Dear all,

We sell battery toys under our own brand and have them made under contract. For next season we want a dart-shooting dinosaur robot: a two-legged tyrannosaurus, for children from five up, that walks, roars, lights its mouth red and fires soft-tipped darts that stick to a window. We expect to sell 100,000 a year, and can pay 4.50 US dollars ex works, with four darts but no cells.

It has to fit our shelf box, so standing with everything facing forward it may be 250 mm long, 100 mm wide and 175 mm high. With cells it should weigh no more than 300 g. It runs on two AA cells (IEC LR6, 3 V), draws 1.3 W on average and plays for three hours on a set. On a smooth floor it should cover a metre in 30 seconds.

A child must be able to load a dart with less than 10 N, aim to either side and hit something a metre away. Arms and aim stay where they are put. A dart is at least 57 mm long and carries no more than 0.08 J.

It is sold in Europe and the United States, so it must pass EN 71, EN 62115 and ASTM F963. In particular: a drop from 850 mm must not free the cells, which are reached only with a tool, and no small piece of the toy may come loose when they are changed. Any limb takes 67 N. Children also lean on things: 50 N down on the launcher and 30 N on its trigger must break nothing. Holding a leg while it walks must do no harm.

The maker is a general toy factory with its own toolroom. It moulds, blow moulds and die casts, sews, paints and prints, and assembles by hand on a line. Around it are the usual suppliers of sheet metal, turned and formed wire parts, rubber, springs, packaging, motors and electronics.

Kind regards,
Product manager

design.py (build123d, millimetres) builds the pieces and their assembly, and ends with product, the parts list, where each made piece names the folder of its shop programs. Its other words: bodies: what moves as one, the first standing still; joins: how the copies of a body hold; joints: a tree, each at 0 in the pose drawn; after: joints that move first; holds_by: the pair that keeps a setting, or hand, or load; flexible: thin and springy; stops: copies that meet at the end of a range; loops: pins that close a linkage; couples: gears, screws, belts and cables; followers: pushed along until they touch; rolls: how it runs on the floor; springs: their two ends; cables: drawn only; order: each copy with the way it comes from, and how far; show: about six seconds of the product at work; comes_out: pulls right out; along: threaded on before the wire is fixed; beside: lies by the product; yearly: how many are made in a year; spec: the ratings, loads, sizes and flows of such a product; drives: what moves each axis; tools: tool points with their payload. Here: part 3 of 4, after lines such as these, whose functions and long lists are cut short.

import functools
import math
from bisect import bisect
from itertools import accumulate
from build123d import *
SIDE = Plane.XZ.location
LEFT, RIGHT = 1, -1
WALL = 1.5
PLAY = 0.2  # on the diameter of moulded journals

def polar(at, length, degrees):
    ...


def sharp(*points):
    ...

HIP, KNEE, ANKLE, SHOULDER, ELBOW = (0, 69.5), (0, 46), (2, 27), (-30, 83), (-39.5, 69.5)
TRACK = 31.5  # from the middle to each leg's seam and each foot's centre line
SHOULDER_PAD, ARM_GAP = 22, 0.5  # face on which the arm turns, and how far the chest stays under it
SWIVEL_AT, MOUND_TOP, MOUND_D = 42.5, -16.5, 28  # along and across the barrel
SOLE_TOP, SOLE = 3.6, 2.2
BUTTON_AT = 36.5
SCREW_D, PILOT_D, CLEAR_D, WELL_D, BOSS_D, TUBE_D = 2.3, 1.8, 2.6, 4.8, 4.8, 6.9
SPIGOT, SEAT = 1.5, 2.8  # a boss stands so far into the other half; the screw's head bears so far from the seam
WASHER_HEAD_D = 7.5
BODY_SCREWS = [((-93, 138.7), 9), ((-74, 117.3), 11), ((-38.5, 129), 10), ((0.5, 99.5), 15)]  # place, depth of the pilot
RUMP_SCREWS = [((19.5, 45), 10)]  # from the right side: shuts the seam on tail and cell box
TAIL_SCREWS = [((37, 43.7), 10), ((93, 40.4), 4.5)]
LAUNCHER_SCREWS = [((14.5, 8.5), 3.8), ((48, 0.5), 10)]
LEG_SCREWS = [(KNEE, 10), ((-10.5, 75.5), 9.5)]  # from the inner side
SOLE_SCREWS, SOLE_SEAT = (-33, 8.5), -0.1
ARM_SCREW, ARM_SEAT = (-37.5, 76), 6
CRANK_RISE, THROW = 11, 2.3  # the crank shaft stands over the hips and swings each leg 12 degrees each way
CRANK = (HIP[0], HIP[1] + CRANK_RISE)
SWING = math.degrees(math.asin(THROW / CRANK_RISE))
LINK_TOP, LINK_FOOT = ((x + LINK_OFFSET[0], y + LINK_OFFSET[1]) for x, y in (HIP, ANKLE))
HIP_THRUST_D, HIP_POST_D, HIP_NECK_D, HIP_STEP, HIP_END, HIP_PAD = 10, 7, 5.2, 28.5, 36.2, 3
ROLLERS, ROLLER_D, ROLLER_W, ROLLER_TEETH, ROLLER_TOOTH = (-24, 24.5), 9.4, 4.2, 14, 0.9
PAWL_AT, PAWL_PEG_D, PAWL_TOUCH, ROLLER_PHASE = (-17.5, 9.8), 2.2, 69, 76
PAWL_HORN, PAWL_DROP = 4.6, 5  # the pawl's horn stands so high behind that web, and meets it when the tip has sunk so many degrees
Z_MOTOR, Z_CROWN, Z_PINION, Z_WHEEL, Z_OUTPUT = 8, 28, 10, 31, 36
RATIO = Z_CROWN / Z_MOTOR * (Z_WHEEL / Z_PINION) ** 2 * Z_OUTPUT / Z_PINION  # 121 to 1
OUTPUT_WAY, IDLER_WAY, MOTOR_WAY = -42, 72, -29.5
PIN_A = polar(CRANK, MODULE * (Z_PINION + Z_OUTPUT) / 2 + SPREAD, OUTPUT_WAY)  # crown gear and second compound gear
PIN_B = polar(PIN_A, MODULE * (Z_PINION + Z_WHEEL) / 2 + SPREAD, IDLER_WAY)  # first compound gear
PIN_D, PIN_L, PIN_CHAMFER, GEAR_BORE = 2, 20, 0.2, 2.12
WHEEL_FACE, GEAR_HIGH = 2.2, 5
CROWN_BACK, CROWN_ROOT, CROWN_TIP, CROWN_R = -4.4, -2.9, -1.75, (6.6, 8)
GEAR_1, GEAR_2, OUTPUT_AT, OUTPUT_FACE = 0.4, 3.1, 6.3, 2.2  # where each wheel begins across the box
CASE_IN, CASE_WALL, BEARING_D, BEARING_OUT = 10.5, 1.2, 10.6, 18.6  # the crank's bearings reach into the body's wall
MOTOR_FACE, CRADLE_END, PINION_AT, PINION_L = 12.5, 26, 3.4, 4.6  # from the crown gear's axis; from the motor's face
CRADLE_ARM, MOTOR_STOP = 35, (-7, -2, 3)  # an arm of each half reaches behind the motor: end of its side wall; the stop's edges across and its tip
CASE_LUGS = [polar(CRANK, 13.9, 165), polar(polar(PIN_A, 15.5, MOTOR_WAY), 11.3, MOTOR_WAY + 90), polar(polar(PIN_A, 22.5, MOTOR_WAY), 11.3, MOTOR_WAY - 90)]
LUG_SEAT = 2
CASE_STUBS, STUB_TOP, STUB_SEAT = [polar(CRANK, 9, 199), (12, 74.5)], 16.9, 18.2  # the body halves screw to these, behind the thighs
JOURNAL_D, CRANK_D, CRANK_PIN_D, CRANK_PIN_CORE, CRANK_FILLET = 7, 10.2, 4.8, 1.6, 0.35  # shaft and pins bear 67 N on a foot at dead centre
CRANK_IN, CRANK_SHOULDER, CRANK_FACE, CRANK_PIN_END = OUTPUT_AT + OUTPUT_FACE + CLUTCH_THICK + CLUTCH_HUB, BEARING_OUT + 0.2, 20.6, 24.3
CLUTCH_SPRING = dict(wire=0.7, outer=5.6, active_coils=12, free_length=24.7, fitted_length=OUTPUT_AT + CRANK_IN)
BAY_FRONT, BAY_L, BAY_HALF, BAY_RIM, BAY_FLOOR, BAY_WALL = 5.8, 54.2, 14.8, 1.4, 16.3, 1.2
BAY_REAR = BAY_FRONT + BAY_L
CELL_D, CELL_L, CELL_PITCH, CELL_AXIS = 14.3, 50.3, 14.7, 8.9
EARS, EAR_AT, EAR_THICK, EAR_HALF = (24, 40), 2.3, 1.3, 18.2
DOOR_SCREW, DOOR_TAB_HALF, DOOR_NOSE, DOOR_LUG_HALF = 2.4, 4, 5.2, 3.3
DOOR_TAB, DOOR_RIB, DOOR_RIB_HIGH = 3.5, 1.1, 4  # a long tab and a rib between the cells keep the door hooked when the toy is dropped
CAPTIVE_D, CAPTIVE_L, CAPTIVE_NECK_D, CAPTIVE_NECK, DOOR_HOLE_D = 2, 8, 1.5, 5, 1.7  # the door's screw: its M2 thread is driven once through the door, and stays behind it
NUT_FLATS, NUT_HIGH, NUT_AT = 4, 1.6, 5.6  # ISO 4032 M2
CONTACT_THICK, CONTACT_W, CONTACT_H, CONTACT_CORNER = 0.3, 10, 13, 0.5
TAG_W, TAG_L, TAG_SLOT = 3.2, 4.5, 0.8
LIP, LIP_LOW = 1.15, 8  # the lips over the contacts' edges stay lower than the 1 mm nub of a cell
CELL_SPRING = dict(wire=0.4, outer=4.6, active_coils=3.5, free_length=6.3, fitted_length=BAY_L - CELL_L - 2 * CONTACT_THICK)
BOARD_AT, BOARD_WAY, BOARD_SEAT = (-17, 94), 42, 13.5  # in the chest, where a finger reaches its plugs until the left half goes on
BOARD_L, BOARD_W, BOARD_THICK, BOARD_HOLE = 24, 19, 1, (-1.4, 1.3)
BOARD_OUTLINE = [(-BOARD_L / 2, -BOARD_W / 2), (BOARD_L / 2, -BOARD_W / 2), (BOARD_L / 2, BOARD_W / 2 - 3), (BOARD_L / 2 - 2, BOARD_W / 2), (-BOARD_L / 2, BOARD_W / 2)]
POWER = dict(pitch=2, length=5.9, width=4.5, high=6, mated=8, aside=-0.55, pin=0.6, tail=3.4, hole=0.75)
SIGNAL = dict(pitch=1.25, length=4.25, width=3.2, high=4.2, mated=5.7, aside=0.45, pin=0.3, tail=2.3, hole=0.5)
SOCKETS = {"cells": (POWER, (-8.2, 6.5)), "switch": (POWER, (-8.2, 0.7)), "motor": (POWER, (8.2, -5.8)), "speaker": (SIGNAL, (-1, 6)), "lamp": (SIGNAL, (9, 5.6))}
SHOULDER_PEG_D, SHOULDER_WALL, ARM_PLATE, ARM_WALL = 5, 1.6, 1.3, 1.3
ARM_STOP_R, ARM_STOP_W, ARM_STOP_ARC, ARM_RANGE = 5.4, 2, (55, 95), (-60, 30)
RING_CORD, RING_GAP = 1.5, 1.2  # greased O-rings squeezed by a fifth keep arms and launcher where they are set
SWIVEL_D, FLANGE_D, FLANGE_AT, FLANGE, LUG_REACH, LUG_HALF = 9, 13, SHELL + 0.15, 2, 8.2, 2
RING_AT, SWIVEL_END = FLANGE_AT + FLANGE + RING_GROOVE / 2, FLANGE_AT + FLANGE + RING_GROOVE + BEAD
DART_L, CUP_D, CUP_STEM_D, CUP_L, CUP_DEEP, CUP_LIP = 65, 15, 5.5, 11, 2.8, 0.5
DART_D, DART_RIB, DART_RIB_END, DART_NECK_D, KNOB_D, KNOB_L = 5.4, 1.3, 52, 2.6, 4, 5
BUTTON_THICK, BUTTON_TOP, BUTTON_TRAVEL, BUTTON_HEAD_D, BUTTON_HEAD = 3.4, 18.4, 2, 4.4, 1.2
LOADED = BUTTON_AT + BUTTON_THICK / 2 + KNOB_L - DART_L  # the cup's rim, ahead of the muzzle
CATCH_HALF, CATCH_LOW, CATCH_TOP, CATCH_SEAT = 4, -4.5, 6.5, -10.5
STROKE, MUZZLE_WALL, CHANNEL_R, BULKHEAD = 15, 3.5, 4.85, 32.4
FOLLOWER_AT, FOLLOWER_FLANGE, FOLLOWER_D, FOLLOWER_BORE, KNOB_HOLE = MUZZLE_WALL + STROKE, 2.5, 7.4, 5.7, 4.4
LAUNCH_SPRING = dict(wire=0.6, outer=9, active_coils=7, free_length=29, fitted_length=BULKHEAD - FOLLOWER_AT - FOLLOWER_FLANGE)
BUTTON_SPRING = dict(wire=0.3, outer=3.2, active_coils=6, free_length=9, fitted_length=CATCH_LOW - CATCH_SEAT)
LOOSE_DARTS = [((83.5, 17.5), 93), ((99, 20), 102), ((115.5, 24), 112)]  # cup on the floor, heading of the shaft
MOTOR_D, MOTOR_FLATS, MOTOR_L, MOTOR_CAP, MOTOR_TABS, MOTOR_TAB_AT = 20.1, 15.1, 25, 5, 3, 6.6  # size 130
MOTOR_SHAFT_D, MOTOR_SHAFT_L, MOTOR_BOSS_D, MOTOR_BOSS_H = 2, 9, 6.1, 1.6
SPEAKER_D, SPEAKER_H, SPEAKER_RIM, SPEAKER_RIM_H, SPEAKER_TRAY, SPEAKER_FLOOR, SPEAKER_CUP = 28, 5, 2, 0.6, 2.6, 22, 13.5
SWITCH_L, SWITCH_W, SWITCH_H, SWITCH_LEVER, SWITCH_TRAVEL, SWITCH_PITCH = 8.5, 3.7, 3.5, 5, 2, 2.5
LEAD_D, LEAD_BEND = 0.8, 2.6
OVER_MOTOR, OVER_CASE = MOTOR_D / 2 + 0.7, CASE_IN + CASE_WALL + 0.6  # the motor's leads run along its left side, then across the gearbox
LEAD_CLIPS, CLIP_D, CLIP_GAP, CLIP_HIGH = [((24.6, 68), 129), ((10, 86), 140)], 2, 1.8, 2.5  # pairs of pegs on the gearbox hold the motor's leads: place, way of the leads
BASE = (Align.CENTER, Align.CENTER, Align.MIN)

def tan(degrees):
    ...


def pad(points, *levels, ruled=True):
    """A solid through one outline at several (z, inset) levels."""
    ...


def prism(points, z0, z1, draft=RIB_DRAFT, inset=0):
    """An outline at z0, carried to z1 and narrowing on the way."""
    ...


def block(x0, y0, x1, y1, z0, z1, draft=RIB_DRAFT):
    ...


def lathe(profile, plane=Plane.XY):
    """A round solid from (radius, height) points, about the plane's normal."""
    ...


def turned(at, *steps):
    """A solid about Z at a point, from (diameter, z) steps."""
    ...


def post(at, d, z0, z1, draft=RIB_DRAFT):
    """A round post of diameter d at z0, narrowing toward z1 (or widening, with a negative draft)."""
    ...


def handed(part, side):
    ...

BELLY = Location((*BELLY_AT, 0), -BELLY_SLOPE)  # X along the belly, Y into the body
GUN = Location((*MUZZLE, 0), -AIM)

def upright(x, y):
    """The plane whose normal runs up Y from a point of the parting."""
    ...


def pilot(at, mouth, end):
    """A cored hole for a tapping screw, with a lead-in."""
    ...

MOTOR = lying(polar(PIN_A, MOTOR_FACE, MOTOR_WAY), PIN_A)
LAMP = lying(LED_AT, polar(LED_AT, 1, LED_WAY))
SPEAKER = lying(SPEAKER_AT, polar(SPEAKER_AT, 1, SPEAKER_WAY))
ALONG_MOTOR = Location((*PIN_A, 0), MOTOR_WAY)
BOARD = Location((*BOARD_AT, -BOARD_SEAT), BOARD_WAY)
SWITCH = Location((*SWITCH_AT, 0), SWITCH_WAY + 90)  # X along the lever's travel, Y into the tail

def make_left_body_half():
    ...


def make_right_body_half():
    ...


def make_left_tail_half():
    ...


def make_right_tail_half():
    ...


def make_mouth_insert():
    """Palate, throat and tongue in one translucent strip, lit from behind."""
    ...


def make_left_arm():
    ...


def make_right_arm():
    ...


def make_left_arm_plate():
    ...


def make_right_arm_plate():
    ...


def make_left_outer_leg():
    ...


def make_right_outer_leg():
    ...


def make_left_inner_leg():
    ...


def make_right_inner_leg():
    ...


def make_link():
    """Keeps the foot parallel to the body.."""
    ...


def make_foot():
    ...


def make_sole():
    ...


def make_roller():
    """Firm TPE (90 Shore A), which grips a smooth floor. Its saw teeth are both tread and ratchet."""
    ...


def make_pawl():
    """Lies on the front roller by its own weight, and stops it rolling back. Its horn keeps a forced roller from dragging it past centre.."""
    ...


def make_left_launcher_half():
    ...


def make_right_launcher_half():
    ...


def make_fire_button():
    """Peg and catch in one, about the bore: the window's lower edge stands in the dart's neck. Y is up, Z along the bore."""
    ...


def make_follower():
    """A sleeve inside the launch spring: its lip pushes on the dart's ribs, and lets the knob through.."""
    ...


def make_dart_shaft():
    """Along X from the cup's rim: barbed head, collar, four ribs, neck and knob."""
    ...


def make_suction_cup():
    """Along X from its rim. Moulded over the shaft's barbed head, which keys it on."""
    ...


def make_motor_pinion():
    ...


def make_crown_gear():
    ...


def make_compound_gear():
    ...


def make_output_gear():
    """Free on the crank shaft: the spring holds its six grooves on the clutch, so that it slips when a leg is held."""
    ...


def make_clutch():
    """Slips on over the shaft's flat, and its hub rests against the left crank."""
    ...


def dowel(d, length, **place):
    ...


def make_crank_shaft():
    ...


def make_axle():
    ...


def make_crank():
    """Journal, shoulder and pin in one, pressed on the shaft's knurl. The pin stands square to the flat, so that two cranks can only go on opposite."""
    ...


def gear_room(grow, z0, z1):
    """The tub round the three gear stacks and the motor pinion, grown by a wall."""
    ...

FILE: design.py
def gearbox_half(side):
    top, flats = CASE_IN + CASE_WALL, MOTOR_FLATS / 2 + 0.08
    front, back, wall, (low, high, tip) = MOTOR_FACE - CASE_WALL - 0.1, MOTOR_FACE + MOTOR_L + 0.15, flats + CASE_WALL, MOTOR_STOP
    cradle = sharp((front, -wall), (CRADLE_ARM, -wall), (CRADLE_ARM, low - 0.35), (back + WALL + 0.35, low - 0.35), (back + WALL + 0.35, high + 0.35), (CRADLE_END, high + 0.35),
                   (CRADLE_END, wall), (front, wall))
    faces = (GEAR_2 + GEAR_HIGH, GEAR_1 + GEAR_HIGH) if side == LEFT else (-CROWN_BACK, -GEAR_1)
    with BuildPart() as half:
        add(gear_room(CASE_WALL, 0, top))
        add(ALONG_MOTOR * prism(cradle, 0, MOTOR_D / 2 + CASE_WALL))
        add([post(at, 6, 0, LUG_SEAT, 0) if side == LEFT else post(at, 6, 0, 7.5) for at in CASE_LUGS])
        add(turned(CRANK, (BEARING_D + 0.15, CASE_IN), (BEARING_D, BEARING_OUT - 0.4), (BEARING_D - 0.8, BEARING_OUT)))
        add([post(at, BOSS_D + 0.4, 0, STUB_TOP) for at in CASE_STUBS])
        if side == LEFT:
            add([post(polar(at, (CLIP_GAP + CLIP_D) / 2, way + turn), CLIP_D, top - 1, top + CLIP_HIGH) for at, way in LEAD_CLIPS for turn in (-90, 90)])
        add(gear_room(0, -0.5, CASE_IN), mode=Mode.SUBTRACT)
        add(ALONG_MOTOR * block(MOTOR_FACE - 0.12, -flats - 0.02, back + 3, flats + 0.02, -0.5, MOTOR_D / 2, 0.55), mode=Mode.SUBTRACT)
        add(ALONG_MOTOR * pad(sharp((back, low), (back + WALL, low), (back + WALL, high), (back, high)), (tip, 0.3), (tip + 0.8, 0), (MOTOR_D / 2 + 0.5, -0.07)))  # the motor's rear stop
        add(lathe([(0, -1), (MOTOR_BOSS_D / 2 + 0.05, -1), (MOTOR_BOSS_D / 2 + 0.05, 2), (0, 2)], MOTOR), mode=Mode.SUBTRACT)
        add([post(at, 3.9, face + 0.15, CASE_IN + 0.5, -0.55) for at, face in zip((PIN_A, PIN_B), faces)])
        add([turned(at, (PIN_D + 0.5, face), (PIN_D + 0.06, face + 0.5), (PIN_D + 0.06, PIN_L / 2 + 0.1)) for at, face in zip((PIN_A, PIN_B), faces)], mode=Mode.SUBTRACT)
        add(turned(CRANK, (JOURNAL_D + PLAY - 0.18, 9), (JOURNAL_D + PLAY, BEARING_OUT - 0.3), (JOURNAL_D + PLAY + 0.6, BEARING_OUT)), mode=Mode.SUBTRACT)
        add([pilot(at, STUB_TOP, top) for at in CASE_STUBS], mode=Mode.SUBTRACT)
        add([post(at, CLEAR_D - 0.15, -1, LUG_SEAT + 1, 0) if side == LEFT else pilot(at, 0, 8) for at in CASE_LUGS], mode=Mode.SUBTRACT)
    return handed(half.part, side)


def make_left_gearbox_half():
    return gearbox_half(LEFT)


def make_right_gearbox_half():
    return gearbox_half(RIGHT)


# ---------------------------------------------------------------- cell box: X along the belly, Z into the body
CELLS = (-CELL_PITCH / 2, CELL_PITCH / 2)


def make_cell_box():
    half, front, rear = BAY_HALF + BAY_WALL, BAY_FRONT - BAY_WALL, BAY_REAR + BAY_WALL
    groove = lambda x0, x1, y, wide: block(x0, y - wide / 2 - 0.15, x1, y + wide / 2 + 0.15, BAY_FLOOR + 1, 0, -0.55)
    with BuildPart() as ribs:  # with grooves for the contacts' edges
        for x, way, edges in ((BAY_FRONT, 1, (-1, 0, 1)), (BAY_REAR, -1, (-1, 1))):
            for k in edges:
                y, wide = k * (BAY_HALF - 1.3), 1.75 if k else 3.1
                add(block(x - 0.5 * way, y - wide, x + LIP * way, y + wide, BAY_FLOOR + 0.5, LIP_LOW, 0.55))
        add([groove(BAY_FRONT - 1, BAY_FRONT + CONTACT_THICK + 0.05, y, CONTACT_W) for y in CELLS], mode=Mode.SUBTRACT)
        add(groove(BAY_REAR - CONTACT_THICK - 0.05, BAY_REAR + 1, 0, CELL_PITCH + CONTACT_W), mode=Mode.SUBTRACT)
        add(block(BAY_FRONT + 8, -0.6, BAY_REAR - 8, 0.6, BAY_FLOOR + 0.5, BAY_FLOOR - 3.5))  # keeps the cells apart
    with BuildPart() as box:
        add(block(front - 0.1, -half, rear + 0.1, half, BAY_RIM, BAY_FLOOR + BAY_WALL, 0.55))
        with BuildSketch(Plane.XZ, mode=Mode.PRIVATE) as lug:  # carries the door's nut, and leans out under the chest
            Polygon((0.1, BAY_RIM), (front + 0.3, BAY_RIM), (front + 0.3, NUT_AT + NUT_HIGH), (-0.8, NUT_AT + NUT_HIGH), (-0.9, NUT_AT - 1), align=None)
        add(extrude(lug.sketch, amount=5, both=True, mode=Mode.PRIVATE) & block(-5, -DOOR_LUG_HALF, 10, DOOR_LUG_HALF, BAY_RIM, 10))
        with BuildSketch(Plane.YZ.offset(EARS[0])):  # ears, caught between the belly and a rib
            ear = [(half, BAY_RIM), (half + 0.1, EAR_AT), (EAR_HALF, EAR_AT), (EAR_HALF - 0.05, EAR_AT + EAR_THICK - 0.5), (EAR_HALF - 0.7, EAR_AT + EAR_THICK)]
            Polygon(*ear, *((-y, z) for y, z in ear[::-1]), align=None)
        extrude(amount=EARS[1] - EARS[0])
        add(block(BAY_FRONT, 0.15 - BAY_HALF, BAY_REAR, BAY_HALF - 0.15, BAY_FLOOR, BAY_RIM - 0.5, -0.55) - ribs.part, mode=Mode.SUBTRACT)
        add([block(x, y - TAG_W / 2 - 0.2, x + TAG_SLOT, y + TAG_W / 2 + 0.2, BAY_FLOOR, 20, 0) for x, y in (*((BAY_FRONT, y) for y in CELLS), (BAY_REAR - TAG_SLOT, 0))], mode=Mode.SUBTRACT)
        add(block(BAY_REAR - 1, -DOOR_TAB_HALF - 0.2, rear + 1, DOOR_TAB_HALF + 0.2, 0, 3.6), mode=Mode.SUBTRACT)
        add(turned((DOOR_SCREW, 0), (CAPTIVE_D + 1, BAY_RIM), (CAPTIVE_D + 0.4, BAY_RIM + 0.4), (CAPTIVE_D + 0.3, NUT_AT)), mode=Mode.SUBTRACT)
        with BuildSketch(Plane((DOOR_SCREW, 0, NUT_AT))):
            RegularPolygon(NUT_FLATS / 2 - 0.02, 6, major_radius=False, rotation=30)
        extrude(amount=NUT_HIGH, mode=Mode.SUBTRACT)
    return box.part


def make_cell_door():
    half, front, rear = BAY_HALF + BAY_WALL - 0.1, BAY_FRONT - BAY_WALL, BAY_REAR + BAY_WALL - 0.2
    with BuildPart() as door:
        with BuildSketch():
            with Locations(((front + rear) / 2, 0)):
                RectangleRounded(rear - front, 2 * half, 1)
            with Locations((DOOR_SCREW + 1, 0)):
                SlotCenterToCenter(2, DOOR_NOSE)
        extrude(amount=BAY_RIM)
        add(turned((DOOR_SCREW, 0), (CAPTIVE_D + 0.3, 0), (DOOR_HOLE_D, 0.3), (DOOR_HOLE_D, BAY_RIM)), mode=Mode.SUBTRACT)
        with BuildSketch(Plane.XZ):  # the tab hooks into the belly, and lies along the slope of its wall
            Polygon((rear - 2, 1), (rear, 1), (rear, WALL + 0.2), (rear + 0.6, WALL + 0.25), (rear + DOOR_TAB, 3.6), (rear + DOOR_TAB, 4.5), (rear + 0.4, 3.4), (rear - 2, 3.1), align=None)
        extrude(amount=DOOR_TAB_HALF, both=True)
        add(block(BAY_FRONT + 0.3, -DOOR_RIB / 2, rear - 1.6, DOOR_RIB / 2, BAY_RIM, BAY_RIM + DOOR_RIB_HIGH, 0.55))
    return door.part


def contact(width):
    """A plate whose tag runs along Y out through the bay's floor, and is bent over behind it."""
    rise = BAY_WALL - CONTACT_THICK
    with BuildPart() as plate:
        with BuildSketch():
            RectangleRounded(width, CONTACT_H, CONTACT_CORNER, align=(Align.CENTER, Align.MAX))
            Rectangle(TAG_W, rise, align=(Align.CENTER, Align.MIN))
        extrude(amount=CONTACT_THICK)
        revolve(plate.faces().sort_by(Axis.Y)[-1], Axis((0, rise, 2 * CONTACT_THICK), (1, 0, 0)), 90)
        extrude(plate.faces().sort_by(Axis.Z)[-1], TAG_L - rise - 1.5 * CONTACT_THICK * math.pi / 2)
        fillet(plate.edges().filter_by(Axis.Y).group_by(Axis.Z)[-1], CONTACT_CORNER)
    return plate.part


def make_cell_contact():
    return contact(CONTACT_W)


def make_bridge_contact():
    return contact(CELL_PITCH + CONTACT_W)


def coil(spring):
    with BuildPart() as tube:
        Cylinder(spring["outer"] / 2, spring["fitted_length"], align=BASE)
        Cylinder(spring["outer"] / 2 - spring["wire"], spring["fitted_length"], align=BASE, mode=Mode.SUBTRACT)
    return tube.part


def make_cell_spring():
    return coil(CELL_SPRING)


def make_clutch_spring():
    return coil(CLUTCH_SPRING)


def make_launch_spring():
    return coil(LAUNCH_SPRING)


def make_button_spring():
    return coil(BUTTON_SPRING)


def make_sound_board():
    with BuildPart() as board:
        with BuildSketch():
            Polygon(*BOARD_OUTLINE, align=None)
            with Locations(BOARD_HOLE):
                Circle(CLEAR_D / 2, mode=Mode.SUBTRACT)
            for kind, at in SOCKETS.values():
                with Locations(at), GridLocations(kind["pitch"], 0, 2, 1):
                    Circle(kind["hole"] / 2, mode=Mode.SUBTRACT)
        extrude(amount=BOARD_THICK)
    return board.part


# ---------------------------------------------------------------- bought parts
def tapping_screw(length, head_d=4.4, washer=0):
    """A pan head with a cross recess, on a washer face if it has one."""
    high = 1.9
    rim = [(washer, 0), (washer, 0.6), (head_d, 0.6)] if washer else [(head_d, 0)]
    with BuildPart() as screw:
        add(turned((0, 0), (0.5, -length), (SCREW_D, 1.84 - length), (SCREW_D, 0), *rim, (head_d, 1.1), (2.9, high)))
        with Locations((0, 0, high)):
            Box(2.3, 0.55, 2, mode=Mode.SUBTRACT)
            Box(0.55, 2.3, 2, mode=Mode.SUBTRACT)
    return screw.part


def make_long_screw():
    return tapping_screw(8)


def make_screw():
    return tapping_screw(6)


def make_pivot_screw():
    return tapping_screw(6, washer=WASHER_HEAD_D)


def make_door_screw():
    """A captive screw: its neck is thinner than the root of its thread."""
    with BuildPart() as screw:
        add(turned((0, 0), (CAPTIVE_NECK_D, -CAPTIVE_L), (CAPTIVE_D, 0.3 - CAPTIVE_L), (CAPTIVE_D, -CAPTIVE_NECK), (CAPTIVE_NECK_D, -CAPTIVE_NECK), (CAPTIVE_NECK_D, 0), (4, 0), (4, 0.9), (2.7, 1.6)))
        with Locations((0, 0, 1.6)):
            Box(2, 0.5, 1.8, mode=Mode.SUBTRACT)
            Box(0.5, 2, 1.8, mode=Mode.SUBTRACT)
    return screw.part


def make_door_nut():
    with BuildPart() as nut:
        with BuildSketch():
            RegularPolygon(NUT_FLATS / 2, 6, major_radius=False)
            Circle(CAPTIVE_D / 2, mode=Mode.SUBTRACT)
        extrude(amount=NUT_HIGH)
    return nut.part


def plug_nose(kind, grow):
    """What a socket holds of its plug, with the rib that lets it in one way only."""
    with BuildSketch(Plane((0, kind["aside"], 1))) as nose:
        Rectangle(kind["length"] - 1 + grow, kind["width"] - 1 + grow)
        Rectangle(kind["pitch"] + grow, kind["width"] / 2, align=(Align.CENTER, Align.MIN))
    return extrude(nose.sketch, amount=kind["high"] - 1)


def socket(kind):
    with BuildPart() as shroud:
        with Locations((0, kind["aside"])):
            Box(kind["length"], kind["width"], kind["high"], align=BASE)
        add(plug_nose(kind, 0), mode=Mode.SUBTRACT)
        with Locations((0, 0, -kind["tail"])), GridLocations(kind["pitch"], 0, 2, 1):
            Cylinder(kind["pin"] / 2, kind["tail"] + kind["high"] - 1, align=BASE)
    return shroud.part


def plug(kind):
    """The sprung contacts that grip the socket's pins are drawn as plain holes."""
    with BuildPart() as housing:
        add(plug_nose(kind, 0.02))
        with Locations((0, kind["aside"], kind["high"])):
            Box(kind["length"], kind["width"], kind["mated"] - kind["high"], align=BASE)
        with GridLocations(kind["pitch"], 0, 2, 1):
            Cylinder(kind["pin"] / 2, kind["high"] - 0.5, align=BASE, mode=Mode.SUBTRACT)
    return housing.part


def make_power_socket():
    return socket(POWER)


def make_power_plug():
    return plug(POWER)


def make_signal_socket():
    return socket(SIGNAL)


def make_signal_plug():
    return plug(SIGNAL)


def make_gear_pin():
    return dowel(PIN_D, PIN_L, align=BASE)


def o_ring(bore):
    with BuildPart() as ring:
        Torus((bore + RING_CORD) / 2, RING_CORD / 2)
    return ring.part


def make_shoulder_ring():
    return o_ring(SHOULDER_PEG_D)


def make_swivel_ring():
    return o_ring(SWIVEL_D)


def make_cell():
    with BuildPart() as cell:
        add(turned((0, 0), (13.5, 0), (CELL_D, 0.5), (CELL_D, 48.6), (13.5, 49.1), (5.1, 49.1), (5.1, CELL_L)))
    return cell.part


def make_led():
    with BuildPart() as led:
        Cylinder(1.9, 1, align=BASE)
        Cylinder(1.5, 3.66, align=BASE)
        with Locations((0, 0, 3.66)):
            Sphere(1.5)
        with Locations((-1.25, 0, -2), (1.25, 0, -2)):
            Box(0.5, 0.5, 4)
    return led.part


def make_motor():
    top = Align.CENTER, Align.CENTER, Align.MAX
    with BuildPart() as motor:
        for less, z, length in ((0, 0, MOTOR_L - MOTOR_CAP), (1, MOTOR_CAP - MOTOR_L, MOTOR_CAP)):  # drawn can, plastic end cap
            with BuildSketch(Plane.XY.offset(z)):
                Circle((MOTOR_D - less) / 2)
                Rectangle(MOTOR_D + 1, MOTOR_FLATS - less, mode=Mode.INTERSECT)
            extrude(amount=-length)
        fillet(motor.faces().sort_by(Axis.Z)[-1].edges(), 0.9)
        Cylinder(MOTOR_BOSS_D / 2, MOTOR_BOSS_H, align=BASE)
        Cylinder(MOTOR_SHAFT_D / 2 + 0.02, 2 * MOTOR_BOSS_H + 2, mode=Mode.SUBTRACT)
        with Locations((0, 0, -MOTOR_L)):
            Cylinder(MOTOR_BOSS_D / 2, MOTOR_TABS / 2, align=top)
        with Locations((-MOTOR_TAB_AT, 0, -MOTOR_L), (MOTOR_TAB_AT, 0, -MOTOR_L)):
            Box(0.4, 2, MOTOR_TABS, align=top)
    return motor.part


def make_motor_shaft():
    with BuildPart() as shaft:  # its knurl is drawn plain
        with Locations((0, 0, -MOTOR_BOSS_H - 0.9)):
            Cylinder(MOTOR_SHAFT_D / 2, MOTOR_SHAFT_L + MOTOR_BOSS_H + 0.9, align=BASE)
        chamfer(shaft.edges().group_by(Axis.Z)[-1], 0.2)
    return shaft.part

def make_speaker_basket():
    a, b, g = SPEAKER_D / 2 - SPEAKER_RIM - 0.8, SPEAKER_FLOOR / 2, -SPEAKER_RIM_H
    with BuildPart() as basket:
        with BuildSketch(Plane.XZ):
            Polygon((0, -SPEAKER_TRAY), (b, -SPEAKER_TRAY), (a, g), (SPEAKER_D / 2, g), (SPEAKER_D / 2, g - 0.5), (a + 0.5, g - 0.5), (b + 0.4, -SPEAKER_TRAY - 0.5),
                    (0, -SPEAKER_TRAY - 0.5), align=None)
        revolve(axis=Axis.Z)
        with PolarLocations((SPEAKER_CUP + SPEAKER_FLOOR) / 4, 6):
            Cylinder(1.1, 10, mode=Mode.SUBTRACT)
        with Locations((0, 0, -SPEAKER_H)):
            Cylinder(SPEAKER_CUP / 2, SPEAKER_H - SPEAKER_TRAY, align=BASE)
        fillet(basket.edges().group_by(Axis.Z)[0], 0.5)
    return basket.part


def make_speaker_cone():
    a, g, c = SPEAKER_D / 2 - SPEAKER_RIM, -SPEAKER_RIM_H, SPEAKER_CUP * 0.36
    roll, low = 0.07 * SPEAKER_D, -SPEAKER_TRAY + 0.6
    with BuildPart() as cone:
        with BuildSketch(Plane.XZ):
            with BuildLine():
                for up in (0, 0.25):
                    Line((a - 0.02, g + up), (a - 0.8, g + up))
                    ThreePointArc((a - 0.8, g + up), (a - 0.8 - roll / 2, g + up + 0.1 * roll), (a - 0.8 - roll, g + up))
                    Line((a - 0.8 - roll, g + up), (c, low + up))
                    ThreePointArc((c, low + up), (c / 2, low + up + 0.19 * c), (0, low + up + 0.25 * c))
                Line((a - 0.02, g), (a - 0.02, g + 0.25))
                Line((0, low + 0.25 * c), (0, low + 0.25 * c + 0.25))
            make_face()
        revolve(axis=Axis.Z)
    return cone.part


def make_speaker_gasket():
    with BuildPart() as gasket:
        with BuildSketch():
            Circle(SPEAKER_D / 2)
            Circle(SPEAKER_D / 2 - SPEAKER_RIM, mode=Mode.SUBTRACT)
        extrude(amount=-SPEAKER_RIM_H)
    return gasket.part


SPEAKER_PADS = [(x, -(SPEAKER_FLOOR + SPEAKER_CUP) / 4, -SPEAKER_TRAY - 1.2) for x in (-1.35, 1.35)]


def make_speaker_terminals():
    with BuildPart() as terminals:
        with Locations((0, SPEAKER_PADS[0][1], -SPEAKER_TRAY - 0.8)):
            Box(5.1, 3.6, 0.6)
        with Locations(*SPEAKER_PADS):
            Cylinder(1.05, 0.2)
    return terminals.part


def make_switch_body():
    with BuildPart() as body:
        Box(SWITCH_L - 0.4, SWITCH_W - 0.4, SWITCH_H, align=BASE)
        with Locations((0, 0, 0.8)):
            Box(SWITCH_L, SWITCH_W, SWITCH_H - 0.8, align=BASE)
        with Locations((0, 0, SWITCH_H)):
            Box(SWITCH_TRAVEL + 2.2, 1.7, 2, mode=Mode.SUBTRACT)
        with Locations(*[(k * SWITCH_PITCH, 0, -1.2) for k in (-1, 0, 1)]):
            Box(0.6, 0.4, 4)
    return body.part


def make_switch_lever():
    with BuildPart() as lever:
        with Locations((-SWITCH_TRAVEL / 2, 0, SWITCH_H - 0.95)):
            Box(2, 1.5, SWITCH_LEVER + 0.95, align=BASE)
    return lever.part


# ---------------------------------------------------------------- where things stand
def beside(at, z=0, angle=0):
    """A place in the side frame, as a place on the floor."""
    return SIDE * Location((*at, z), angle)


def facing(at, z, side):
    """The place of a screw whose head looks toward that side."""
    return beside(at, z) * Rot(90 - 90 * side, 0, 0)


def point(place, *at):
    return [round(v, 3) for v in (place * Pos(*at)).position]


def heading(place, *way):
    return [round(b - a, 4) for a, b in zip(place.position, (place * Pos(*way)).position)]


def meshed(angle, teeth, mate, way):
    """The angle of a gear with mate teeth that lies in direction way from one standing at angle."""
    return way + 180 + (180 - teeth * (angle - way)) / mate


CRANK_ANGLE = 90  # left pin up, right pin down: both legs at mid stroke
GEAR_2_ANGLE = meshed(CRANK_ANGLE, Z_OUTPUT, Z_PINION, OUTPUT_WAY)
GEAR_1_ANGLE = meshed(GEAR_2_ANGLE, Z_WHEEL, Z_PINION, IDLER_WAY)
CROWN_ANGLE = meshed(GEAR_1_ANGLE, Z_WHEEL, Z_PINION, IDLER_WAY + 180)
PINION_ANGLE = -(Z_CROWN * (CROWN_ANGLE - MOTOR_WAY) + 180) / Z_MOTOR

AT_MOTOR, AT_LAMP, AT_SPEAKER = (SIDE * plane.location for plane in (MOTOR, LAMP, SPEAKER))
AT_BAY, AT_SWITCH = (SIDE * place * Rot(angle, 0, 0) for place, angle in ((BELLY, -90), (SWITCH, 90)))
AT_BOARD, AT_GUN = SIDE * BOARD, SIDE * GUN
AT_SOCKET = {name: AT_BOARD * Pos(*at, BOARD_THICK) for name, (_, at) in SOCKETS.items()}
POWERED, SIGNALLED = ([name for name, (kind, _) in SOCKETS.items() if kind is each] for each in (POWER, SIGNAL))
ALONG_X = Rot(0, 90, 0)  # lays a piece's Z along X
AT_FOOT = {side: Pos(0, -side * TRACK, SOLE_TOP) for side in (LEFT, RIGHT)}
AT_CONTACT = [AT_BAY * Plane((BAY_FRONT, y, BAY_FLOOR), x_dir=(0, 1, 0), z_dir=(1, 0, 0)).location for y in CELLS]
AT_BRIDGE = AT_BAY * Plane((BAY_REAR, 0, BAY_FLOOR), x_dir=(0, -1, 0), z_dir=(-1, 0, 0)).location
DART_TILT = math.degrees(math.atan((CUP_D - KNOB_D) / 2 / (DART_L - 1.8)))
AT_DART = [AT_GUN * Pos(LOADED, 0, 0), *(Pos(*at, CUP_D / 2 * math.cos(math.radians(DART_TILT))) * Rot(0, 0, way) * Rot(0, DART_TILT, 0) * Rot(45, 0, 0) for at, way in LOOSE_DARTS)]
SIDES = (LEFT, RIGHT)

if __name__ == "__main__":
    long_screw, screw, pivot_screw, shoulder_ring = make_long_screw(), make_screw(), make_pivot_screw(), make_shoulder_ring()
    link, foot, sole, roller, axle, pawl = make_link(), make_foot(), make_sole(), make_roller(), make_axle(), make_pawl()
    crank, compound_gear, gear_pin, cell, cell_spring, cell_contact = make_crank(), make_compound_gear(), make_gear_pin(), make_cell(), make_cell_spring(), make_cell_contact()
    dart_shaft, suction_cup = make_dart_shaft(), make_suction_cup()
    power_socket, power_plug, signal_socket, signal_plug = make_power_socket(), make_power_plug(), make_signal_socket(), make_signal_plug()
    assembly = Compound(children=[
        SIDE * make_right_body_half(),  # Right body half-1
        SIDE * make_left_body_half(),  # Left body half-1
        SIDE * make_right_tail_half(),  # Right tail half-1
        SIDE * make_left_tail_half(),  # Left tail half-1
        SIDE * make_mouth_insert(),  # Mouth insert-1
        *[facing(at, SEAT, LEFT) * long_screw for at, _ in BODY_SCREWS],  # Long screw
        *[facing(at, SEAT, LEFT) * screw for at, _ in TAIL_SCREWS],  # Screw
        *[facing(at, side * STUB_SEAT, side) * screw for side in SIDES for at in CASE_STUBS],  # Screw
        beside((0, 0), SHOULDER_PAD) * make_left_arm(),  # Left arm-1
        beside((0, 0), SHOULDER_PAD) * make_left_arm_plate(),  # Left arm plate-1
        beside((0, 0), -SHOULDER_PAD) * make_right_arm(),  # Right arm-1
        beside((0, 0), -SHOULDER_PAD) * make_right_arm_plate(),  # Right arm plate-1
        *[beside(SHOULDER, side * (SHOULDER_PAD - SHOULDER_WALL - RING_GAP / 2)) * shoulder_ring for side in SIDES],  # Shoulder ring
        *[facing(SHOULDER, side * (SHOULDER_PAD - SHOULDER_WALL - RING_GAP), -side) * pivot_screw for side in SIDES],  # Pivot screw
        SIDE * make_right_gearbox_half(),  # Right gearbox half-1
        SIDE * make_left_gearbox_half(),  # Left gearbox half-1
        *[facing(at, LUG_SEAT, LEFT) * long_screw for at in CASE_LUGS],  # Long screw
        AT_MOTOR * make_motor(),  # Motor-1
        AT_MOTOR * make_motor_shaft(),  # Motor shaft-1
        AT_MOTOR * Location((0, 0, PINION_AT), PINION_ANGLE) * make_motor_pinion(),  # Motor pinion-1
        *[beside(at, -PIN_L / 2) * gear_pin for at in (PIN_A, PIN_B)],  # Gear pin
        beside(PIN_A, 0, CROWN_ANGLE) * make_crown_gear(),  # Crown gear-1
        beside(PIN_B, GEAR_1, GEAR_1_ANGLE) * compound_gear,  # Compound gear-1
        beside(PIN_A, GEAR_2, GEAR_2_ANGLE) * compound_gear,  # Compound gear-2
        beside(CRANK, OUTPUT_AT, CRANK_ANGLE) * make_output_gear(),  # Output gear-1
        beside(CRANK, OUTPUT_AT + OUTPUT_FACE, CRANK_ANGLE) * make_clutch(),  # Clutch-1
        beside(CRANK, -CRANK_IN) * make_clutch_spring(),  # Clutch spring-1
        beside(CRANK, 0, CRANK_ANGLE) * make_crank_shaft(),  # Crank shaft-1
        *[beside(CRANK, 0, CRANK_ANGLE) * Rot(0, 90 - 90 * side, 0) * crank for side in SIDES],  # Crank
        beside((0, 0), TRACK) * make_left_outer_leg(),  # Left outer leg-1
        beside((0, 0), TRACK) * make_left_inner_leg(),  # Left inner leg-1
        beside((0, 0), -TRACK) * make_right_outer_leg(),  # Right outer leg-1
        beside((0, 0), -TRACK) * make_right_inner_leg(),  # Right inner leg-1
        *[facing(at, side * (TRACK - SEAT), -side) * long_screw for side in SIDES for at, _ in LEG_SCREWS],  # Long screw
        *[facing(at, -SEAT, RIGHT) * long_screw for at, _ in RUMP_SCREWS],  # Long screw
        *[facing(HIP, side * HIP_END, side) * pivot_screw for side in SIDES],  # Pivot screw
        *[beside((0, 0), side * TRACK) * link for side in SIDES],  # Link
        *[AT_FOOT[side] * foot for side in SIDES],  # Foot
        *[AT_FOOT[side] * sole for side in SIDES],  # Sole
        *[AT_FOOT[side] * Pos(x, 0, SOLE_SEAT) * Rot(180, 0, 0) * screw for side in SIDES for x in SOLE_SCREWS],  # Screw
        *[beside((x, ROLLER_D / 2), side * TRACK) * roller for side in SIDES for x in ROLLERS],  # Roller
        *[beside((x, ROLLER_D / 2), side * TRACK) * axle for side in SIDES for x in ROLLERS],  # Axle
        *[beside(PAWL_AT, side * TRACK) * pawl for side in SIDES],  # Pawl
        AT_BAY * make_cell_box(),  # Cell box-1
        AT_BAY * make_cell_door(),  # Cell door-1
        AT_BAY * Pos(DOOR_SCREW, 0, 0) * Rot(180, 0, 0) * make_door_screw(),  # Door screw-1
        AT_BAY * Location((DOOR_SCREW, 0, NUT_AT), 30) * make_door_nut(),  # Door nut-1
        *[place * cell_contact for place in AT_CONTACT],  # Cell contact
        AT_BRIDGE * make_bridge_contact(),  # Bridge contact-1
        AT_BAY * Pos(BAY_FRONT + CONTACT_THICK, CELLS[0], CELL_AXIS) * ALONG_X * cell_spring,  # Cell spring-1
        AT_BAY * Pos(BAY_REAR - CONTACT_THICK, CELLS[1], CELL_AXIS) * Rot(0, -90, 0) * cell_spring,  # Cell spring-2
        AT_BAY * Pos(BAY_REAR - CONTACT_THICK - CELL_L, CELLS[0], CELL_AXIS) * ALONG_X * cell,  # Cell-1
        AT_BAY * Pos(BAY_FRONT + CONTACT_THICK + CELL_L, CELLS[1], CELL_AXIS) * Rot(0, -90, 0) * cell,  # Cell-2
        AT_BOARD * make_sound_board(),  # Sound board-1
        *[AT_SOCKET[name] * power_socket for name in POWERED],  # Power socket
        *[AT_SOCKET[name] * power_plug for name in POWERED],  # Power plug
        *[AT_SOCKET[name] * signal_socket for name in SIGNALLED],  # Signal socket
        *[AT_SOCKET[name] * signal_plug for name in SIGNALLED],  # Signal plug
        AT_LAMP * make_led(),  # LED-1
        AT_SPEAKER * make_speaker_basket(),  # Speaker basket-1
        AT_SPEAKER * make_speaker_cone(),  # Speaker cone-1
        AT_SPEAKER * make_speaker_gasket(),  # Speaker gasket-1
        AT_SPEAKER * make_speaker_terminals(),  # Speaker terminals-1
        AT_SWITCH * make_switch_body(),  # Switch body-1
        AT_SWITCH * make_switch_lever(),  # Switch lever-1
        AT_GUN * make_right_launcher_half(),  # Right launcher half-1
        AT_GUN * make_left_launcher_half(),  # Left launcher half-1
        *[AT_GUN * Pos(*at, SEAT) * screw for at, _ in LAUNCHER_SCREWS],  # Screw
        *[facing(ARM_SCREW, side * (SHOULDER_PAD + ARM_SEAT), side) * screw for side in SIDES],  # Screw
        AT_BOARD * Pos(*BOARD_HOLE, BOARD_THICK) * screw,  # Screw
        AT_GUN * upright(SWIVEL_AT, MOUND_TOP - RING_AT).location * make_swivel_ring(),  # Swivel ring-1
        AT_GUN * Pos(BUTTON_AT, 0, 0) * ALONG_X * make_fire_button(),  # Fire button-1
        AT_GUN * Pos(BUTTON_AT, CATCH_SEAT, 0) * Rot(-90, 0, 0) * make_button_spring(),  # Button spring-1
        AT_GUN * Pos(FOLLOWER_AT, 0, 0) * ALONG_X * make_follower(),  # Follower-1
        AT_GUN * Pos(FOLLOWER_AT + FOLLOWER_FLANGE, 0, 0) * ALONG_X * make_launch_spring(),  # Launch spring-1
        *[place * dart_shaft for place in AT_DART],  # Dart shaft
        *[place * suction_cup for place in AT_DART],  # Suction cup
    ])


# ---------------------------------------------------------------- the product
def made(material, finish, *names, **more):
    return {name: {"folder": name.lower().replace(" ", "_"), "material": material, "finish": finish, **more} for name in names}


def bought_screw(kind, length):
    return {"bought": f"{kind} tapping screw 2.3 x {length}, cross recess", "material": "steel", "finish": "zinc steel",
            "threads": [{"male": True, "d": SCREW_D, "pitch": -1, "from": [0, 0, 0], "to": [0, 0, -length]}]}


def copies(piece, *numbers):
    return [f"{piece}-{n}" for n in numbers]


def hinge(name, on, moves, at, z=0, **more):
    """A hinge across the toy; positive is anticlockwise seen from its left."""
    return {"name": name, "type": "hinge", "on": on, "moves": moves, "at": point(SIDE, *at, z), "axis": [0, -1, 0], **more}


def put(names, way=None, travel=30, **more):
    return {"put": [names] if isinstance(names, str) else names, **({"from": way, "travel": travel} if way else {}), **more}


def group(name, *steps):
    return {"group": name, "steps": list(steps)}


def wire(colour, *corners):
    """A lead in the body, straight between corners of the floor's frame and rounded at each."""
    legs = [(Vector(a), Vector(b), (Vector(b) - Vector(a)).normalized()) for a, b in zip(corners, corners[1:])]
    cuts = [0, *(max(LEAD_BEND * tan(one[2].get_angle(other[2]) / 2), 1) for one, other in zip(legs, legs[1:])), 0]
    ends = [(p, way) for (a, b, way), first, last in zip(legs, cuts, cuts[1:]) for p in (a + way * first, b - way * last)]
    return {"d": LEAD_D, "finish": f"{colour} plastic", "through": [["body", *([round(v, 3) for v in each] for each in end)] for end in ends]}


def via(*points):
    """Points along the belly, above it and to the left."""
    return [point(SIDE * BELLY, *p) for p in points]


def across(*points):
    """Points of the side frame."""
    return [point(SIDE, *p) for p in points]


def by_motor(*points):
    """Points along the motor, above its axis and to the left."""
    return [point(SIDE * ALONG_MOTOR, *p) for p in points]


def into(name, pole, rise=3.5):
    """The last corner and the end of a lead that comes down into a plug, at its first or second pole."""
    kind, _ = SOCKETS[name]
    return [point(AT_SOCKET[name], (pole - 1.5) * kind["pitch"], 0, kind["mated"] + z) for z in (rise, 0)]


FROM = {LEFT: [0, -1, 0], RIGHT: [0, 1, 0]}
NAME = {LEFT: "left", RIGHT: "right"}
NUMBER = {LEFT: 1, RIGHT: 2}
DOWN, FORWARD, GUN_UP, OUT_OF_BAY = [0, 0, -1], heading(AT_GUN, -1, 0, 0), heading(AT_GUN, 0, 1, 0), heading(AT_BAY, 0, 0, -1)
WHITE = "#f4f1ee plastic"
SPEAKER_UNIT, SWITCH_UNIT, MOTOR_UNIT = "small loudspeaker 28 x 5, 8 ohm, 0.5 W", "slide switch SPDT, 8.5 x 3.7, 2 mm travel, lever 5", "small brushed DC motor 130, 3 V, 12000 rpm, knurled shaft"
SPEAKER_PARTS = ["Speaker basket-1", "Speaker cone-1", "Speaker gasket-1", "Speaker terminals-1"]
SWITCH_PINS = [point(AT_SWITCH, k * SWITCH_PITCH, 0, -2.8) for k in (0, 1)]  # the common pin, and the one that the lever reaches at the end of its travel
TAGS = [point(place, 0, BAY_WALL + CONTACT_THICK, TAG_L / 2) for place in AT_CONTACT]
MOTOR_TAGS = [point(AT_MOTOR, k * MOTOR_TAB_AT, 0, -MOTOR_L - 2) for k in (1, -1)]
LED_LEADS = [point(AT_LAMP, k * 1.25, 0, -4) for k in (1, -1)]


def connector(name, part):
    """The copy of a socket or plug, by what it serves."""
    return f"Power {part}-{POWERED.index(name) + 1}" if name in POWERED else f"Signal {part}-{SIGNALLED.index(name) + 1}"


def plug_in(name):
    return put(connector(name, "plug"), FROM[LEFT])


def limb_bodies(side):
    s, n = NAME[side], NUMBER[side]
    pair = 2 * n - 1, 2 * n
    return {f"{s} leg": [f"{s.title()} outer leg-1", f"{s.title()} inner leg-1", *copies("Long screw", *(7 + k for k in pair))],
            f"{s} foot": [f"Foot-{n}", f"Sole-{n}", *copies("Screw", *(6 + k for k in pair))], f"{s} link": [f"Link-{n}"], f"{s} pawl": [f"Pawl-{n}"],
            **{f"{s} {end} roller": [f"Roller-{k}", f"Axle-{k}"] for end, k in zip(("front", "rear"), pair)},
            f"{s} arm": [f"{s.title()} arm-1", f"{s.title()} arm plate-1", f"Screw-{12 + n}", f"Pivot screw-{n}", f"Shoulder ring-{n}"]}


def limb_joints(side):
    s, z, swing = NAME[side], side * TRACK, [-round(SWING + 0.1, 1), round(SWING + 0.1, 1)]
    return [hinge(f"{s} hip", "body", f"{s} leg", HIP, z, range=swing), hinge(f"{s} ankle", f"{s} leg", f"{s} foot", ANKLE, z, range=swing),
            hinge(f"{s} link", "body", f"{s} link", LINK_TOP, z, range=swing), hinge(f"{s} pawl", f"{s} foot", f"{s} pawl", PAWL_AT, z, range=[-16, PAWL_DROP]),
            *(hinge(f"{s} {end} roller", f"{s} foot", f"{s} {end} roller", (x, ROLLER_D / 2), z) for end, x in zip(("front", "rear"), ROLLERS)),
            hinge(f"{s} shoulder", "body", f"{s} arm", SHOULDER, side * SHOULDER_PAD, range=list(ARM_RANGE), holds_by=[f"Shoulder ring-{NUMBER[side]}", f"{s.title()} body half-1"])]


def arm_steps(side):
    s, n = NAME[side].title(), NUMBER[side]
    return [group(f"{s} arm", put(f"{s} arm-1"), put(f"{s} arm plate-1", FROM[-side], 12), put(f"Screw-{12 + n}", FROM[side], 12)),
            put(f"@{s} arm", FROM[side], 15), put(f"Shoulder ring-{n}", FROM[-side], 25), put(f"Pivot screw-{n}", FROM[-side], 25)]


def leg_steps(side):
    s, n = NAME[side].title(), NUMBER[side]
    pair = 2 * n - 1, 2 * n
    rollers = [group(f"roller {k}", put(f"Roller-{k}"), put(f"Axle-{k}", FROM[side], 10)) for k in pair]
    foot = group(f"{s} foot", put(f"Foot-{n}"), put(f"Link-{n}", path=[[0, 0, -16], [3, 0, -5], [2.5, 0, -9], [4.5, 0, -7], [0, 0, -25]]), put(f"Pawl-{n}", DOWN, 12),
                 *rollers, *(put(f"@roller {k}", DOWN, 10) for k in pair), put(f"Sole-{n}", DOWN, 15), put(copies("Screw", *(6 + k for k in pair)), DOWN, 10))
    return [group(f"{s} leg", put(f"{s} inner leg-1"), foot, put(f"@{s} foot", FROM[side], 25), put(f"{s} outer leg-1", FROM[side], 20),
                  put(copies("Long screw", *(7 + k for k in pair)), FROM[-side], 18)),
            put(f"@{s} leg", FROM[side], 25), put(f"Pivot screw-{2 + n}", FROM[side], 18)]


def dart_steps(n):
    return group(f"dart {n}", put(f"Dart shaft-{n}"), put(f"Suction cup-{n}", heading(AT_DART[n - 1], -1, 0, 0), 8))  # the cup is moulded in place


product = {
    "name": "Walking robot tyrannosaurus with dart launcher",
    "yearly": 100000,
    "pieces": {
        **made("ABS", WHITE, *(f"{s} {piece}" for s in ("Left", "Right") for piece in ("body half", "tail half", "arm", "arm plate", "outer leg", "inner leg", "launcher half")),
               "Foot", "Sole", "Cell box", "Cell door"),
        **made("ABS", "black plastic", "Left gearbox half", "Right gearbox half"),
        **made("PS", "#f0483c translucent plastic", "Mouth insert"),
        **made("acetal (POM)", WHITE, "Crown gear", "Output gear", "Crank", "Link", "Pawl", "Fire button", "Follower"),
        **made("PA6", "#efe8d4 plastic", "Motor pinion", "Compound gear", "Clutch"),
        **made("TPE", "black plastic", "Roller"),
        **made("PP", "#77757f plastic", "Dart shaft"),
        **made("TPE", "#ff8a30 translucent plastic", "Suction cup"),
        **made("bolt steel 23MnB4", "nickel", "Crank shaft", "Axle"),
        **made("steel DC01", "nickel", "Cell contact", "Bridge contact", set=True),
        **made("spring steel", "nickel", "Cell spring"),
        **made("spring steel", "steel", "Clutch spring", "Launch spring", "Button spring"),
        **made("FR4", "green", "Sound board"),
        "Long screw": bought_screw("pan-head", 8), "Screw": bought_screw("pan-head", 6), "Pivot screw": bought_screw("washer-head", 6),
        "Door screw": {"bought": f"captive pan-head screw M{CAPTIVE_D} x {CAPTIVE_L}, reduced shank, cross recess", "material": "steel", "finish": "zinc steel",
                       "threads": [{"male": True, "d": CAPTIVE_D, "pitch": 0.4, "from": [0, 0, -CAPTIVE_NECK], "to": [0, 0, -CAPTIVE_L]}]},
        "Door nut": {"bought": f"ISO4032 M{CAPTIVE_D}"},
        **{f"{use} {part}": {"bought": f"{series} {name}, 2 way, keyed, {amps} A", "material": "nylon with tinned brass contacts", "finish": "#efe8d4 plastic", "grams": grams}
           for use, series, amps, grams in (("Power", "JST PH 2.0", 2, 0.12), ("Signal", "Molex PicoBlade 1.25", 1, 0.05))
           for part, name in (("socket", "top-entry board connector"), ("plug", "crimp connector"))},
        "Gear pin": {"bought": f"ISO2338 {PIN_D}x{PIN_L}"},
        "Shoulder ring": {"bought": f"ORING {SHOULDER_PEG_D}x{RING_CORD}"}, "Swivel ring": {"bought": f"ORING {SWIVEL_D}x{RING_CORD}"},
        "Cell": {"bought": "CELL AA", "grams": 23},
        "LED": {"bought": "red LED 3 mm, 2 V, 20 mA", "material": "epoxy", "finish": "#ff2010 plastic", "grams": 0.1},
        "Motor": {"bought": MOTOR_UNIT, "material": "steel", "finish": "zinc steel", "grams": 16.6},
        "Motor shaft": {"bought": MOTOR_UNIT, "material": "steel", "finish": "steel", "grams": 0.27},
        "Speaker basket": {"bought": SPEAKER_UNIT, "material": "zinc steel", "finish": "zinc steel", "grams": 5.2},
        "Speaker cone": {"bought": SPEAKER_UNIT, "material": "paper or polyester film", "finish": "black", "grams": 0.16, "flexible": True},
        "Speaker gasket": {"bought": SPEAKER_UNIT, "material": "grey board", "finish": "grey", "grams": 0.08},
        "Speaker terminals": {"bought": SPEAKER_UNIT, "material": "epoxy board with solder pads", "finish": "green", "grams": 0.03},
        "Switch body": {"bought": SWITCH_UNIT, "material": "zinc steel", "finish": "zinc steel", "grams": 0.24},
        "Switch lever": {"bought": SWITCH_UNIT, "material": "pom", "finish": "black plastic", "grams": 0.04},
    },
    "bodies": {
        "body": ["Right body half-1"], "rotor": ["Motor shaft-1", "Motor pinion-1"], "crown gear": ["Crown gear-1"], "first gear": ["Compound gear-1"], "second gear": ["Compound gear-2"],
        # output gear and clutch spring turn with the crank until the clutch slips, which is no joint of its own here
        "crank": ["Crank shaft-1", "Crank-1", "Crank-2", "Output gear-1", "Clutch-1", "Clutch spring-1"], **limb_bodies(LEFT), **limb_bodies(RIGHT),
        "launcher": ["Right launcher half-1", "Left launcher half-1", "Screw-11", "Screw-12", "Swivel ring-1", "Launch spring-1", "Button spring-1"],
        "button": ["Fire button-1"], "follower": ["Follower-1"], "dart": ["Dart shaft-1", "Suction cup-1"], "switch lever": ["Switch lever-1"],
    },
    "joins": [["Motor pinion-1", "Motor shaft-1", "press"], ["Crank-1", "Crank shaft-1", "press"], ["Crank-2", "Crank shaft-1", "press"], ["Door nut-1", "Cell box-1", "press"],
              *([f"Roller-{k}", f"Axle-{k}", "press"] for k in range(1, 5)), *([f"Suction cup-{k}", f"Dart shaft-{k}", "overmould"] for k in range(1, 5)),
              ["Cell spring-1", "Cell contact-1", "solder"], ["Cell spring-2", "Bridge contact-1", "solder"],
              *(join for name in SOCKETS for join in ([connector(name, "socket"), "Sound board-1", "solder"], [connector(name, "plug"), connector(name, "socket"), "press"]))],
    "joints": [
        hinge("crank", "body", "crank", CRANK), hinge("second gear", "body", "second gear", PIN_A, GEAR_2), hinge("first gear", "body", "first gear", PIN_B),
        hinge("crown gear", "body", "crown gear", PIN_A),
        {"name": "rotor", "type": "hinge", "on": "body", "moves": "rotor", "at": point(AT_MOTOR, 0, 0, 0), "axis": heading(AT_MOTOR, 0, 0, 1)},
        *limb_joints(LEFT), *limb_joints(RIGHT),
        {"name": "swivel", "type": "hinge", "on": "body", "moves": "launcher", "at": point(AT_GUN, SWIVEL_AT, MOUND_TOP, 0), "axis": GUN_UP, "range": [-90, 90],
         "holds_by": ["Swivel ring-1", "Left body half-1"]},
        {"name": "button", "type": "slide", "on": "launcher", "moves": "button", "at": point(AT_GUN, BUTTON_AT, CATCH_TOP, 0), "axis": heading(AT_GUN, 0, -1, 0), "range": [0, BUTTON_TRAVEL]},
        {"name": "follower", "type": "slide", "on": "launcher", "moves": "follower", "at": point(AT_GUN, FOLLOWER_AT, 0, 0), "axis": FORWARD, "range": [0, STROKE],
         "after": {"button": BUTTON_TRAVEL}, "holds_by": ["Dart shaft-1", "Fire button-1"]},
        {"name": "dart", "type": "slide", "on": "follower", "moves": "dart", "at": point(AT_GUN, FOLLOWER_AT, 0, 0), "axis": FORWARD, "range": [0, 60],
         "after": {"button": BUTTON_TRAVEL}, "comes_out": True},
        {"name": "switch", "type": "slide", "on": "body", "moves": "switch lever", "at": point(AT_SWITCH, 0, 0, SWITCH_H / 2), "axis": heading(AT_SWITCH, 1, 0, 0), "range": [0, SWITCH_TRAVEL]},
    ],
    "stops": [*({"joint": f"{NAME[side]} shoulder", "at": end, "between": [f"{NAME[side].title()} arm plate-1", f"{NAME[side].title()} body half-1"]} for side in SIDES for end in ARM_RANGE),
              *({"joint": f"{NAME[side]} pawl", "at": PAWL_DROP, "between": [f"Pawl-{NUMBER[side]}", f"Foot-{NUMBER[side]}"]} for side in SIDES),
              {"joint": "swivel", "at": 90, "between": ["Left launcher half-1", "Left body half-1"]}, {"joint": "swivel", "at": -90, "between": ["Right launcher half-1", "Right body half-1"]},
              *({"joint": "button", "at": end, "between": ["Fire button-1", "Right launcher half-1"]} for end in (0, BUTTON_TRAVEL)),
              {"joint": "follower", "at": STROKE, "between": ["Follower-1", "Right launcher half-1"]}],
    "loops": [*({"between": [f"{NAME[side]} leg", "crank"], "type": "slot", "at": point(SIDE, CRANK[0], CRANK[1] + side * THROW, side * (CRANK_FACE + 2)), "axis": [0, -1, 0], "along": [0, 0, 1]}
                for side in SIDES),
              *({"between": [f"{NAME[side]} link", f"{NAME[side]} foot"], "at": point(SIDE, *LINK_FOOT, side * TRACK), "axis": [0, -1, 0]} for side in SIDES)],
    "couples": [{"follows": "second gear", "drive": "crank", "ratio": -Z_OUTPUT / Z_PINION, "between": ["Compound gear-2", "Output gear-1"]},
                {"follows": "first gear", "drive": "second gear", "ratio": -Z_WHEEL / Z_PINION, "between": ["Compound gear-1", "Compound gear-2"]},
                {"follows": "crown gear", "drive": "first gear", "ratio": -Z_WHEEL / Z_PINION, "between": ["Crown gear-1", "Compound gear-1"]},
                {"follows": "rotor", "drive": "crown gear", "ratio": -Z_CROWN / Z_MOTOR, "between": ["Motor pinion-1", "Crown gear-1"]}],
    "followers": [{"joint": f"{NAME[side]} pawl", "between": [f"Pawl-{NUMBER[side]}", f"Roller-{2 * NUMBER[side] - 1}"], "toward": 1} for side in SIDES],
    "springs": [{"copy": "Launch spring-1", "from": ["launcher", point(AT_GUN, BULKHEAD, 0, 0)], "to": ["follower", point(AT_GUN, FOLLOWER_AT + FOLLOWER_FLANGE, 0, 0)]},
                {"copy": "Button spring-1", "from": ["launcher", point(AT_GUN, BUTTON_AT, CATCH_SEAT, 0)], "to": ["button", point(AT_GUN, BUTTON_AT, CATCH_LOW, 0)]}],
    "rolls": {"along": [-1, 0, 0], "wheels": [[f"{NAME[side]} {end} roller", f"Roller-{2 * NUMBER[side] - 1 + k}"] for side in SIDES for k, end in enumerate(("front", "rear"))]},
    # 0.7 mN m at 9,000 rpm through 121 to 1 at 60 %; the clutch slips at the peak (9.9 N on greased 45 degree teeth, which bear at their outer ends)
    "drives": [{"joint": "crank", "by": ["Motor-1", "Motor shaft-1"], "rated": 0.05, "peak": 0.06, "speed": round(9000 / RATIO * 6)}],
    "tools": [{"on": "Right launcher half-1", "at": point(AT_GUN, 0, 0, 0), "payload_kg": 0.001}],
    "beside": [*copies("Dart shaft", 2, 3, 4), *copies("Suction cup", 2, 3, 4)],
    # Supply: 3 V from two AA cells in series. The slide switch in the plus lead is the only stop. Cells, switch, motor, speaker and LED each have a keyed plug on the board.
    # Power rail, behind a resettable fuse of 0.75 A: the motor (0.25 A walking, 0.55 A with the clutch slipping, 1.2 A for a moment at the start; 100 nF and a diode across it)
    # and the speaker (from the chip through a transistor, peaks of 0.35 A).
    # Chip rail, taken ahead of the fuse through 10 ohm and 100 uF: the voice chip (1.8 to 5.5 V) and its LED (through 100 ohm), 10 mA. It keeps 2.1 V with half-used cells of 2.5 V.
    "cables": [
        wire("red", TAGS[1], *via((8, 19.6, 0)), *into("cells", 1)), wire("black", TAGS[0], *via((8, 21, 6.5)), *into("cells", 2)),
        *(wire(colour, SWITCH_PINS[k], *via((92.5 + 2.5 * k, 25 + k, -1 - k), (86, 22, -6.5 - k), (82, 21.8, -7.5 - k), (78.8, 19.6, -8 - k), (72, 19, -9 - k), (61, 19, -13.2 - k),
                                            (28 - k, 19, -13.2 - k), (16 - k, 19 + 1.5 * k, -k)), *into("switch", k + 1)) for k, colour in enumerate(("red", "orange"))),
        *(wire(colour, MOTOR_TAGS[k], *by_motor(*start, (29.3, 0.9 - 0.9 * k, OVER_MOTOR), (25.6, 0.9 - 0.9 * k, OVER_CASE)),
               *across(*((*polar(at, 0.9 * k - 0.45, way + 90), OVER_CASE) for at, way in LEAD_CLIPS)), *into("motor", 2 - k, OVER_CASE + BOARD_SEAT - BOARD_THICK - POWER["mated"]))
          for k, (colour, start) in enumerate((("black", [(41.3, 0.9, -3), (41.3, 0.9, OVER_MOTOR)]), ("red", [(39.5, 0, OVER_MOTOR)])))),
        *(wire(colour, LED_LEADS[k], *across((-61, 133, 2.5 * k - 1.25), (-16.8 + k, 112.8, 1.5 * k - 3)), *into("lamp", k + 1, 3.5 + k)) for k, colour in enumerate(("blue", "yellow"))),
        *(wire("white", point(AT_SPEAKER, x, y, z), point(AT_SPEAKER, x, y, z - 4.2), *into("speaker", k + 1, 6.8 - x)) for k, (x, y, z) in enumerate(SPEAKER_PADS)),
    ],
    "order": [
        put("Right body half-1"), *arm_steps(RIGHT),
        group("board", put("Sound board-1"), put([connector(name, "socket") for name in SOCKETS], FROM[LEFT], 8)), put("@board", FROM[LEFT]), put("Screw-15", FROM[LEFT]),
        put(SPEAKER_PARTS, FROM[LEFT]), plug_in("speaker"), put("LED-1", FROM[LEFT]), plug_in("lamp"), put("Mouth insert-1", FROM[LEFT]),
        group("cell box", put("Cell box-1"), put("Door nut-1", heading(AT_BAY, 0, 0, 1), 14),
              group("minus contact", put("Cell contact-1"), put("Cell spring-1", heading(AT_BAY, 1, 0, 0), 5)), put("@minus contact", OUT_OF_BAY, 22), put("Cell contact-2", OUT_OF_BAY, 22),
              group("bridge", put("Bridge contact-1"), put("Cell spring-2", heading(AT_BAY, -1, 0, 0), 5)), put("@bridge", OUT_OF_BAY, 18)),
        put("@cell box", FROM[LEFT], 40), plug_in("cells"),
        put("Right tail half-1", FROM[LEFT]), put(["Switch body-1", "Switch lever-1"], FROM[LEFT]), plug_in("switch"),
        group("gearbox", put("Right gearbox half-1"), group("shaft", put("Crank-2"), put("Crank shaft-1", FROM[LEFT], 10)), put("@shaft", FROM[RIGHT], 42),
              put(copies("Gear pin", 1, 2), FROM[LEFT]), put("Crown gear-1", FROM[LEFT]), put("Compound gear-1", FROM[LEFT]),
              group("motor", put(["Motor-1", "Motor shaft-1"]), put("Motor pinion-1", heading(AT_MOTOR, 0, 0, 1), 8)), put("@motor", FROM[LEFT]),
              *(put(name, FROM[LEFT]) for name in ("Compound gear-2", "Clutch spring-1", "Output gear-1", "Clutch-1", "Left gearbox half-1")),
              put(copies("Long screw", 5, 6, 7), FROM[LEFT]), put("Crank-1", FROM[LEFT], 12)),
